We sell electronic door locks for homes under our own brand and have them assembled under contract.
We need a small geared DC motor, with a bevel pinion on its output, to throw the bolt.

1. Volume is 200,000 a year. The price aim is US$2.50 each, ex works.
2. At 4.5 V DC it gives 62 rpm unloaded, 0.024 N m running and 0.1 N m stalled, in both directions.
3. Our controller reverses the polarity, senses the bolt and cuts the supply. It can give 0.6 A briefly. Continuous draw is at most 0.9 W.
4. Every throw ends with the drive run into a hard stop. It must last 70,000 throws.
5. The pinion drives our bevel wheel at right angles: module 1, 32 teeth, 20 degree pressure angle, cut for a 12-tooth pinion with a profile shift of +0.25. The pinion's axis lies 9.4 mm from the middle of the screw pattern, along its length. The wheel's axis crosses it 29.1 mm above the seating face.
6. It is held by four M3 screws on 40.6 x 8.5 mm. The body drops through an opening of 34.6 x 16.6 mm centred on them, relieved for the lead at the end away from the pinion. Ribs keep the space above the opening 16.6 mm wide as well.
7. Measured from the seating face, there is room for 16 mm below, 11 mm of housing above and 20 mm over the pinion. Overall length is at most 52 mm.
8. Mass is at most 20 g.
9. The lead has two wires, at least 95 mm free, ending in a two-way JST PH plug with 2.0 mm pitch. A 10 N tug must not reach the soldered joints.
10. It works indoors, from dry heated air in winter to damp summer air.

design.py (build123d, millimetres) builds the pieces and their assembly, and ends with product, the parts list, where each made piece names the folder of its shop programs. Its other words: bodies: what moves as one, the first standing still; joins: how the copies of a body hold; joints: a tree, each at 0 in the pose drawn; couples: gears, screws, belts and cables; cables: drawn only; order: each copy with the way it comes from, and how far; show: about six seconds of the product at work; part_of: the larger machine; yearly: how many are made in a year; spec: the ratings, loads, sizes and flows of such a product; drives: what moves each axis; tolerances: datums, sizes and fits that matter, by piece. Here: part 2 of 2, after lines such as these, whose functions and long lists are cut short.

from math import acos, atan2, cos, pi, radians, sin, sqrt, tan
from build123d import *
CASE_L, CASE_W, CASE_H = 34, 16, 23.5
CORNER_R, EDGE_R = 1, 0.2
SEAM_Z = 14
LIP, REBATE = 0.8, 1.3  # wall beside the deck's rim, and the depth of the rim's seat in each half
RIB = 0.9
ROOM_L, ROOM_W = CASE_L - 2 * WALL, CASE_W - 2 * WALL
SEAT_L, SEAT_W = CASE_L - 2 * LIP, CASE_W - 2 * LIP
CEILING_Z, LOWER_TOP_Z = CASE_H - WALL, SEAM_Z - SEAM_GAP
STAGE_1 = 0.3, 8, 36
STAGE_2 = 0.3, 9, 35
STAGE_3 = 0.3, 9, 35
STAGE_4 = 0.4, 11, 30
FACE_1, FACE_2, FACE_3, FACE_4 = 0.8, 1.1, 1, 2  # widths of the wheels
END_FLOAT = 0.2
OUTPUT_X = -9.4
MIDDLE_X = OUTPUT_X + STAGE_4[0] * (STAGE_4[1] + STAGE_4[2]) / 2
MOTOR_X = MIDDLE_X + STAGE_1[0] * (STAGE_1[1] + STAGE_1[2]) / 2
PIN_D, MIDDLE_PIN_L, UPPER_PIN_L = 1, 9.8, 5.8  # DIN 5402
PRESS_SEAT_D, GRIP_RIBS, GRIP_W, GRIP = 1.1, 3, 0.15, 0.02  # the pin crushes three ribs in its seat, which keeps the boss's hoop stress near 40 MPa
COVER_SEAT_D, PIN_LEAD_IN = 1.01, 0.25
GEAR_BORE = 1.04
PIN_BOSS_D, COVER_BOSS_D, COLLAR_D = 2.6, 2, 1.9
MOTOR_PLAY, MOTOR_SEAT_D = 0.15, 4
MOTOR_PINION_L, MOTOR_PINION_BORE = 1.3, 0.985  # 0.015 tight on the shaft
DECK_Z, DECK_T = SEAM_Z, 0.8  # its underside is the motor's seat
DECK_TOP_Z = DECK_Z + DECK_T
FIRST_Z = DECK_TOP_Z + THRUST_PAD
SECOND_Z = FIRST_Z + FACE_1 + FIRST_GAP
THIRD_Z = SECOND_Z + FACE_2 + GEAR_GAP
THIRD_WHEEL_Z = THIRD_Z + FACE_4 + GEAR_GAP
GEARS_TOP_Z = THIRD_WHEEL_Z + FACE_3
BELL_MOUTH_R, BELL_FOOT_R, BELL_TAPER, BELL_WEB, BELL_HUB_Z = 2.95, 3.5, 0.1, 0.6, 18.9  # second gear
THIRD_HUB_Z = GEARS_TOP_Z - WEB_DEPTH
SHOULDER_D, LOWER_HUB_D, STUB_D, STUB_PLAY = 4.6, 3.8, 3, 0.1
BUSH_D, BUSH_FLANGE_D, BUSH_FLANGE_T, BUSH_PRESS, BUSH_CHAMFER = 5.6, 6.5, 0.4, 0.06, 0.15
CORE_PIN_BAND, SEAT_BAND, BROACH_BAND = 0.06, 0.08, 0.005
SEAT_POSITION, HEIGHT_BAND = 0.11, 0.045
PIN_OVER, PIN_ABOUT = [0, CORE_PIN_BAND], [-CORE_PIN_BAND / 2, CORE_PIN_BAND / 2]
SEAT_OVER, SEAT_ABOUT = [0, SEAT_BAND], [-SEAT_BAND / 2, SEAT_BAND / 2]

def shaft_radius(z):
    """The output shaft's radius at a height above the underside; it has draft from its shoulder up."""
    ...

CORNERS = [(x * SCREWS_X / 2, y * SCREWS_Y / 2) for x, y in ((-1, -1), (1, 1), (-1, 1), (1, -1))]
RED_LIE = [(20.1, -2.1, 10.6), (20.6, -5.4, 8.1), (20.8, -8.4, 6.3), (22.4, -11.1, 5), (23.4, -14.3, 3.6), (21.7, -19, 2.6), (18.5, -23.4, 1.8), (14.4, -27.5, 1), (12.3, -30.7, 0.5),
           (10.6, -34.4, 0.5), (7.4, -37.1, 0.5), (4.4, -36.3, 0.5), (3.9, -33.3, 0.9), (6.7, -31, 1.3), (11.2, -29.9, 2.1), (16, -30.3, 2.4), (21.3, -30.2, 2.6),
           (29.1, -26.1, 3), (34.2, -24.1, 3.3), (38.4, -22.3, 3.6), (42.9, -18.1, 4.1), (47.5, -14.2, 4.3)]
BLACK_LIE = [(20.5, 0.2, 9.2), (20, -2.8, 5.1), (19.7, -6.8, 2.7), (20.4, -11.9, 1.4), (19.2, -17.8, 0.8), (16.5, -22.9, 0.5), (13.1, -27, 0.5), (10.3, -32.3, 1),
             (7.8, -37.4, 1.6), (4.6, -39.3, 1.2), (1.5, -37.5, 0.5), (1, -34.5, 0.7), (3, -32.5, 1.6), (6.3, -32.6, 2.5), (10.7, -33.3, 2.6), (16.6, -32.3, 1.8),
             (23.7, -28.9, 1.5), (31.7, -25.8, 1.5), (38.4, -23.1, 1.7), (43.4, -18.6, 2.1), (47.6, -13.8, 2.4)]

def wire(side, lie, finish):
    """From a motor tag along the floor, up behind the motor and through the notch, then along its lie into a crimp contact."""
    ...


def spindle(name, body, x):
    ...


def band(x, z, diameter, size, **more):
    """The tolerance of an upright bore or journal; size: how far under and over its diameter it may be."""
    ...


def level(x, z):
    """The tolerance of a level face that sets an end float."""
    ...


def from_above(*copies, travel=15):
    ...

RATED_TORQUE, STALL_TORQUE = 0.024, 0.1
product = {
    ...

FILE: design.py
    "joints": [
        spindle("output", "output", OUTPUT_X),
        spindle("third gear", "third gear", MIDDLE_X),
        spindle("second gear", "second gear", MOTOR_X),
        spindle("first gear", "first gear", MIDDLE_X),
        spindle("rotor", "rotor", MOTOR_X),
    ],
    "couples": [
        {"follows": "third gear", "drive": "output", "ratio": -STAGE_4[2] / STAGE_4[1], "between": ["Third gear-1", "Output gear-1"]},
        {"follows": "second gear", "drive": "third gear", "ratio": -STAGE_3[2] / STAGE_3[1], "between": ["Second gear-1", "Third gear-1"]},
        {"follows": "first gear", "drive": "second gear", "ratio": -STAGE_2[2] / STAGE_2[1], "between": ["First gear-1", "Second gear-1"]},
        {"follows": "rotor", "drive": "first gear", "ratio": -STAGE_1[2] / STAGE_1[1], "between": ["Motor pinion-1", "First gear-1"]},
    ],
    # 11,600 rpm / 186 = 62 rpm unloaded, 47 rpm at the rated torque; 0.8 mN m x 186 x 0.67 = 0.1 N m at stall
    "drives": [{"joint": "output", "by": ["Motor-1", "Motor shaft-1"], "rated": RATED_TORQUE, "peak": STALL_TORQUE, "speed": 372, "brake": False}],
    # One rail: 4.5 V DC from the host's reversing bridge (0.6 A or more), through the plug (2 A). It carries 0.05 A idle, 0.12 A at the rated torque and 0.35 A at stall.
    # Motor: red wire to one tag, black wire to the other, 28 AWG; 100 nF across the tags.
    # No brake, encoder, sensor, fuse or stop button: the host ends the move, and a stall, by cutting the rail.
    "cables": [wire(-1, RED_LIE, "#c0282e plastic"), wire(1, BLACK_LIE, "black plastic")],
    # The wires are soldered on with the capacitor and pushed into the notch as the drive goes down, and each gear is greased as it goes in; neither has a step
    "order": [
        {"put": ["Lower case-1"]},
        {"group": "drive", "steps": [
            {"put": ["Motor-1", "Motor shaft-1"]},
            from_above("Motor pinion-1", travel=5),
            {"put": ["Capacitor-1"], "from": [-1, 0, 0], "travel": 10},
            from_above("Gear deck-1"),
            from_above("Motor screw-1", "Motor screw-2"),
            {"put": ["First gear-1"], "path": [[-1, 0, 0], [0, 0, 10]]},
            from_above("Middle pin-1", "Upper pin-1"),
        ]},
        from_above("@drive", travel=20),
        from_above("Second gear-1"),
        from_above("Output gear-1"),
        from_above("Third gear-1"),
        {"group": "cover", "steps": [
            {"put": ["Upper case-1"]},
            {"put": ["Output bush-1"], "from": [0, 0, -1], "travel": 12},
        ]},
        from_above("@cover", travel=20),
        from_above(*[f"Case screw-{k + 1}" for k in range(len(CORNERS))]),
        from_above("Bevel pinion-1", travel=8),
        from_above("Pinion screw-1"),
        {"put": ["Plug housing-1"], "from": [1, 0, 0], "travel": 10},
        {"put": ["Crimp contact-1", "Crimp contact-2"], "from": [-1, 0, 0], "travel": 8},
    ],
    "show": [
        {"move": {"output": 360}, "seconds": 1.5},
        {"move": {"output": 0}, "seconds": 1.5},
        {"move": {"output": -1080}, "seconds": 2.9, "steady": True},
    ],
    "part_of": "electronic door lock",
    "spec": {
        "grams": 15,
        "volts": 4.5,
        "watts": 0.9,  # 0.2 A, the most that it may draw for good
        "loads": [{"joint": "output", "newton_metres": STALL_TORQUE}],
    },
    # The middle pin takes part in all four meshes, so every seat is placed from it: each centre distance holds +-0.055. The heights that set the end floats are taken from the rim's seat.
    "tolerances": {
        "Gear deck": {"datums": [[0, (SEAT_W - RIB) / 2, REBATE], [MIDDLE_X + PRESS_SEAT_D / 2, 0, DECK_T / 2], [OUTPUT_X + STUB_D / 2, 0, DECK_T / 2]],
                      "features": [band(MIDDLE_X, DECK_T / 2, PRESS_SEAT_D, PIN_ABOUT),
                                   band(MOTOR_X, BELL_HUB_Z - PIN_D - DECK_Z, PRESS_SEAT_D, PIN_ABOUT, position=SEAT_POSITION),
                                   band(MOTOR_X, DECK_T / 2, MOTOR_SEAT_D, SEAT_OVER, position=SEAT_POSITION),
                                   band(OUTPUT_X, DECK_T / 2, STUB_D, SEAT_OVER, position=SEAT_POSITION),
                                   level(MIDDLE_X + PIN_D, FIRST_Z - DECK_Z), level(MOTOR_X + PIN_D, BELL_HUB_Z - DECK_Z), level(OUTPUT_X + LOWER_HUB_D / 2, FIRST_Z - DECK_Z)]},
        "Upper case": {"datums": [[0, (SEAT_W + ROOM_W) / 4, REBATE], [MIDDLE_X + COVER_SEAT_D / 2, 0, CEILING_Z - SEAM_Z], [OUTPUT_X + (BUSH_D - BUSH_PRESS) / 2, 0, CASE_H - SEAM_Z]],
                       "features": [band(MIDDLE_X, CEILING_Z - SEAM_Z, COVER_SEAT_D, PIN_OVER),
                                    band(MOTOR_X, CEILING_Z - SEAM_Z, COVER_SEAT_D, PIN_OVER, position=SEAT_POSITION),
                                    band(OUTPUT_X, CASE_H - SEAM_Z, BUSH_D - BUSH_PRESS, SEAT_ABOUT, position=SEAT_POSITION),
                                    level(MIDDLE_X + COLLAR_D / 2, THIRD_HUB_Z + END_FLOAT - SEAM_Z), level(MOTOR_X + COLLAR_D / 2, GEARS_TOP_Z + END_FLOAT - SEAM_Z)]},
        "First gear": {"features": [band(0, FACE_1, GEAR_BORE, PIN_ABOUT), level(COLLAR_D / 2 - EDGE_R, THIRD_Z - FIRST_Z)]},
        "Second gear": {"features": [band(0, THIRD_WHEEL_Z - SECOND_Z, GEAR_BORE, PIN_ABOUT), level(COLLAR_D / 2 - EDGE_R, BELL_HUB_Z - SECOND_Z)]},
        "Third gear": {"features": [band(0, FACE_4, GEAR_BORE, PIN_ABOUT), level(PIN_D, THIRD_HUB_Z - THIRD_Z)]},
        "Output gear": {"features": [band(0, DECK_TOP_Z - THIRD_Z, STUB_D - STUB_PLAY, SEAT_ABOUT), {"at": [round(shaft_radius(CASE_H), 2), 0, CASE_H - THIRD_Z], "size": SEAT_ABOUT}]},
        "Motor pinion": {"features": [band(0, MOTOR_PINION_L / 2, MOTOR_PINION_BORE, [0, BROACH_BAND])]},
    },
}
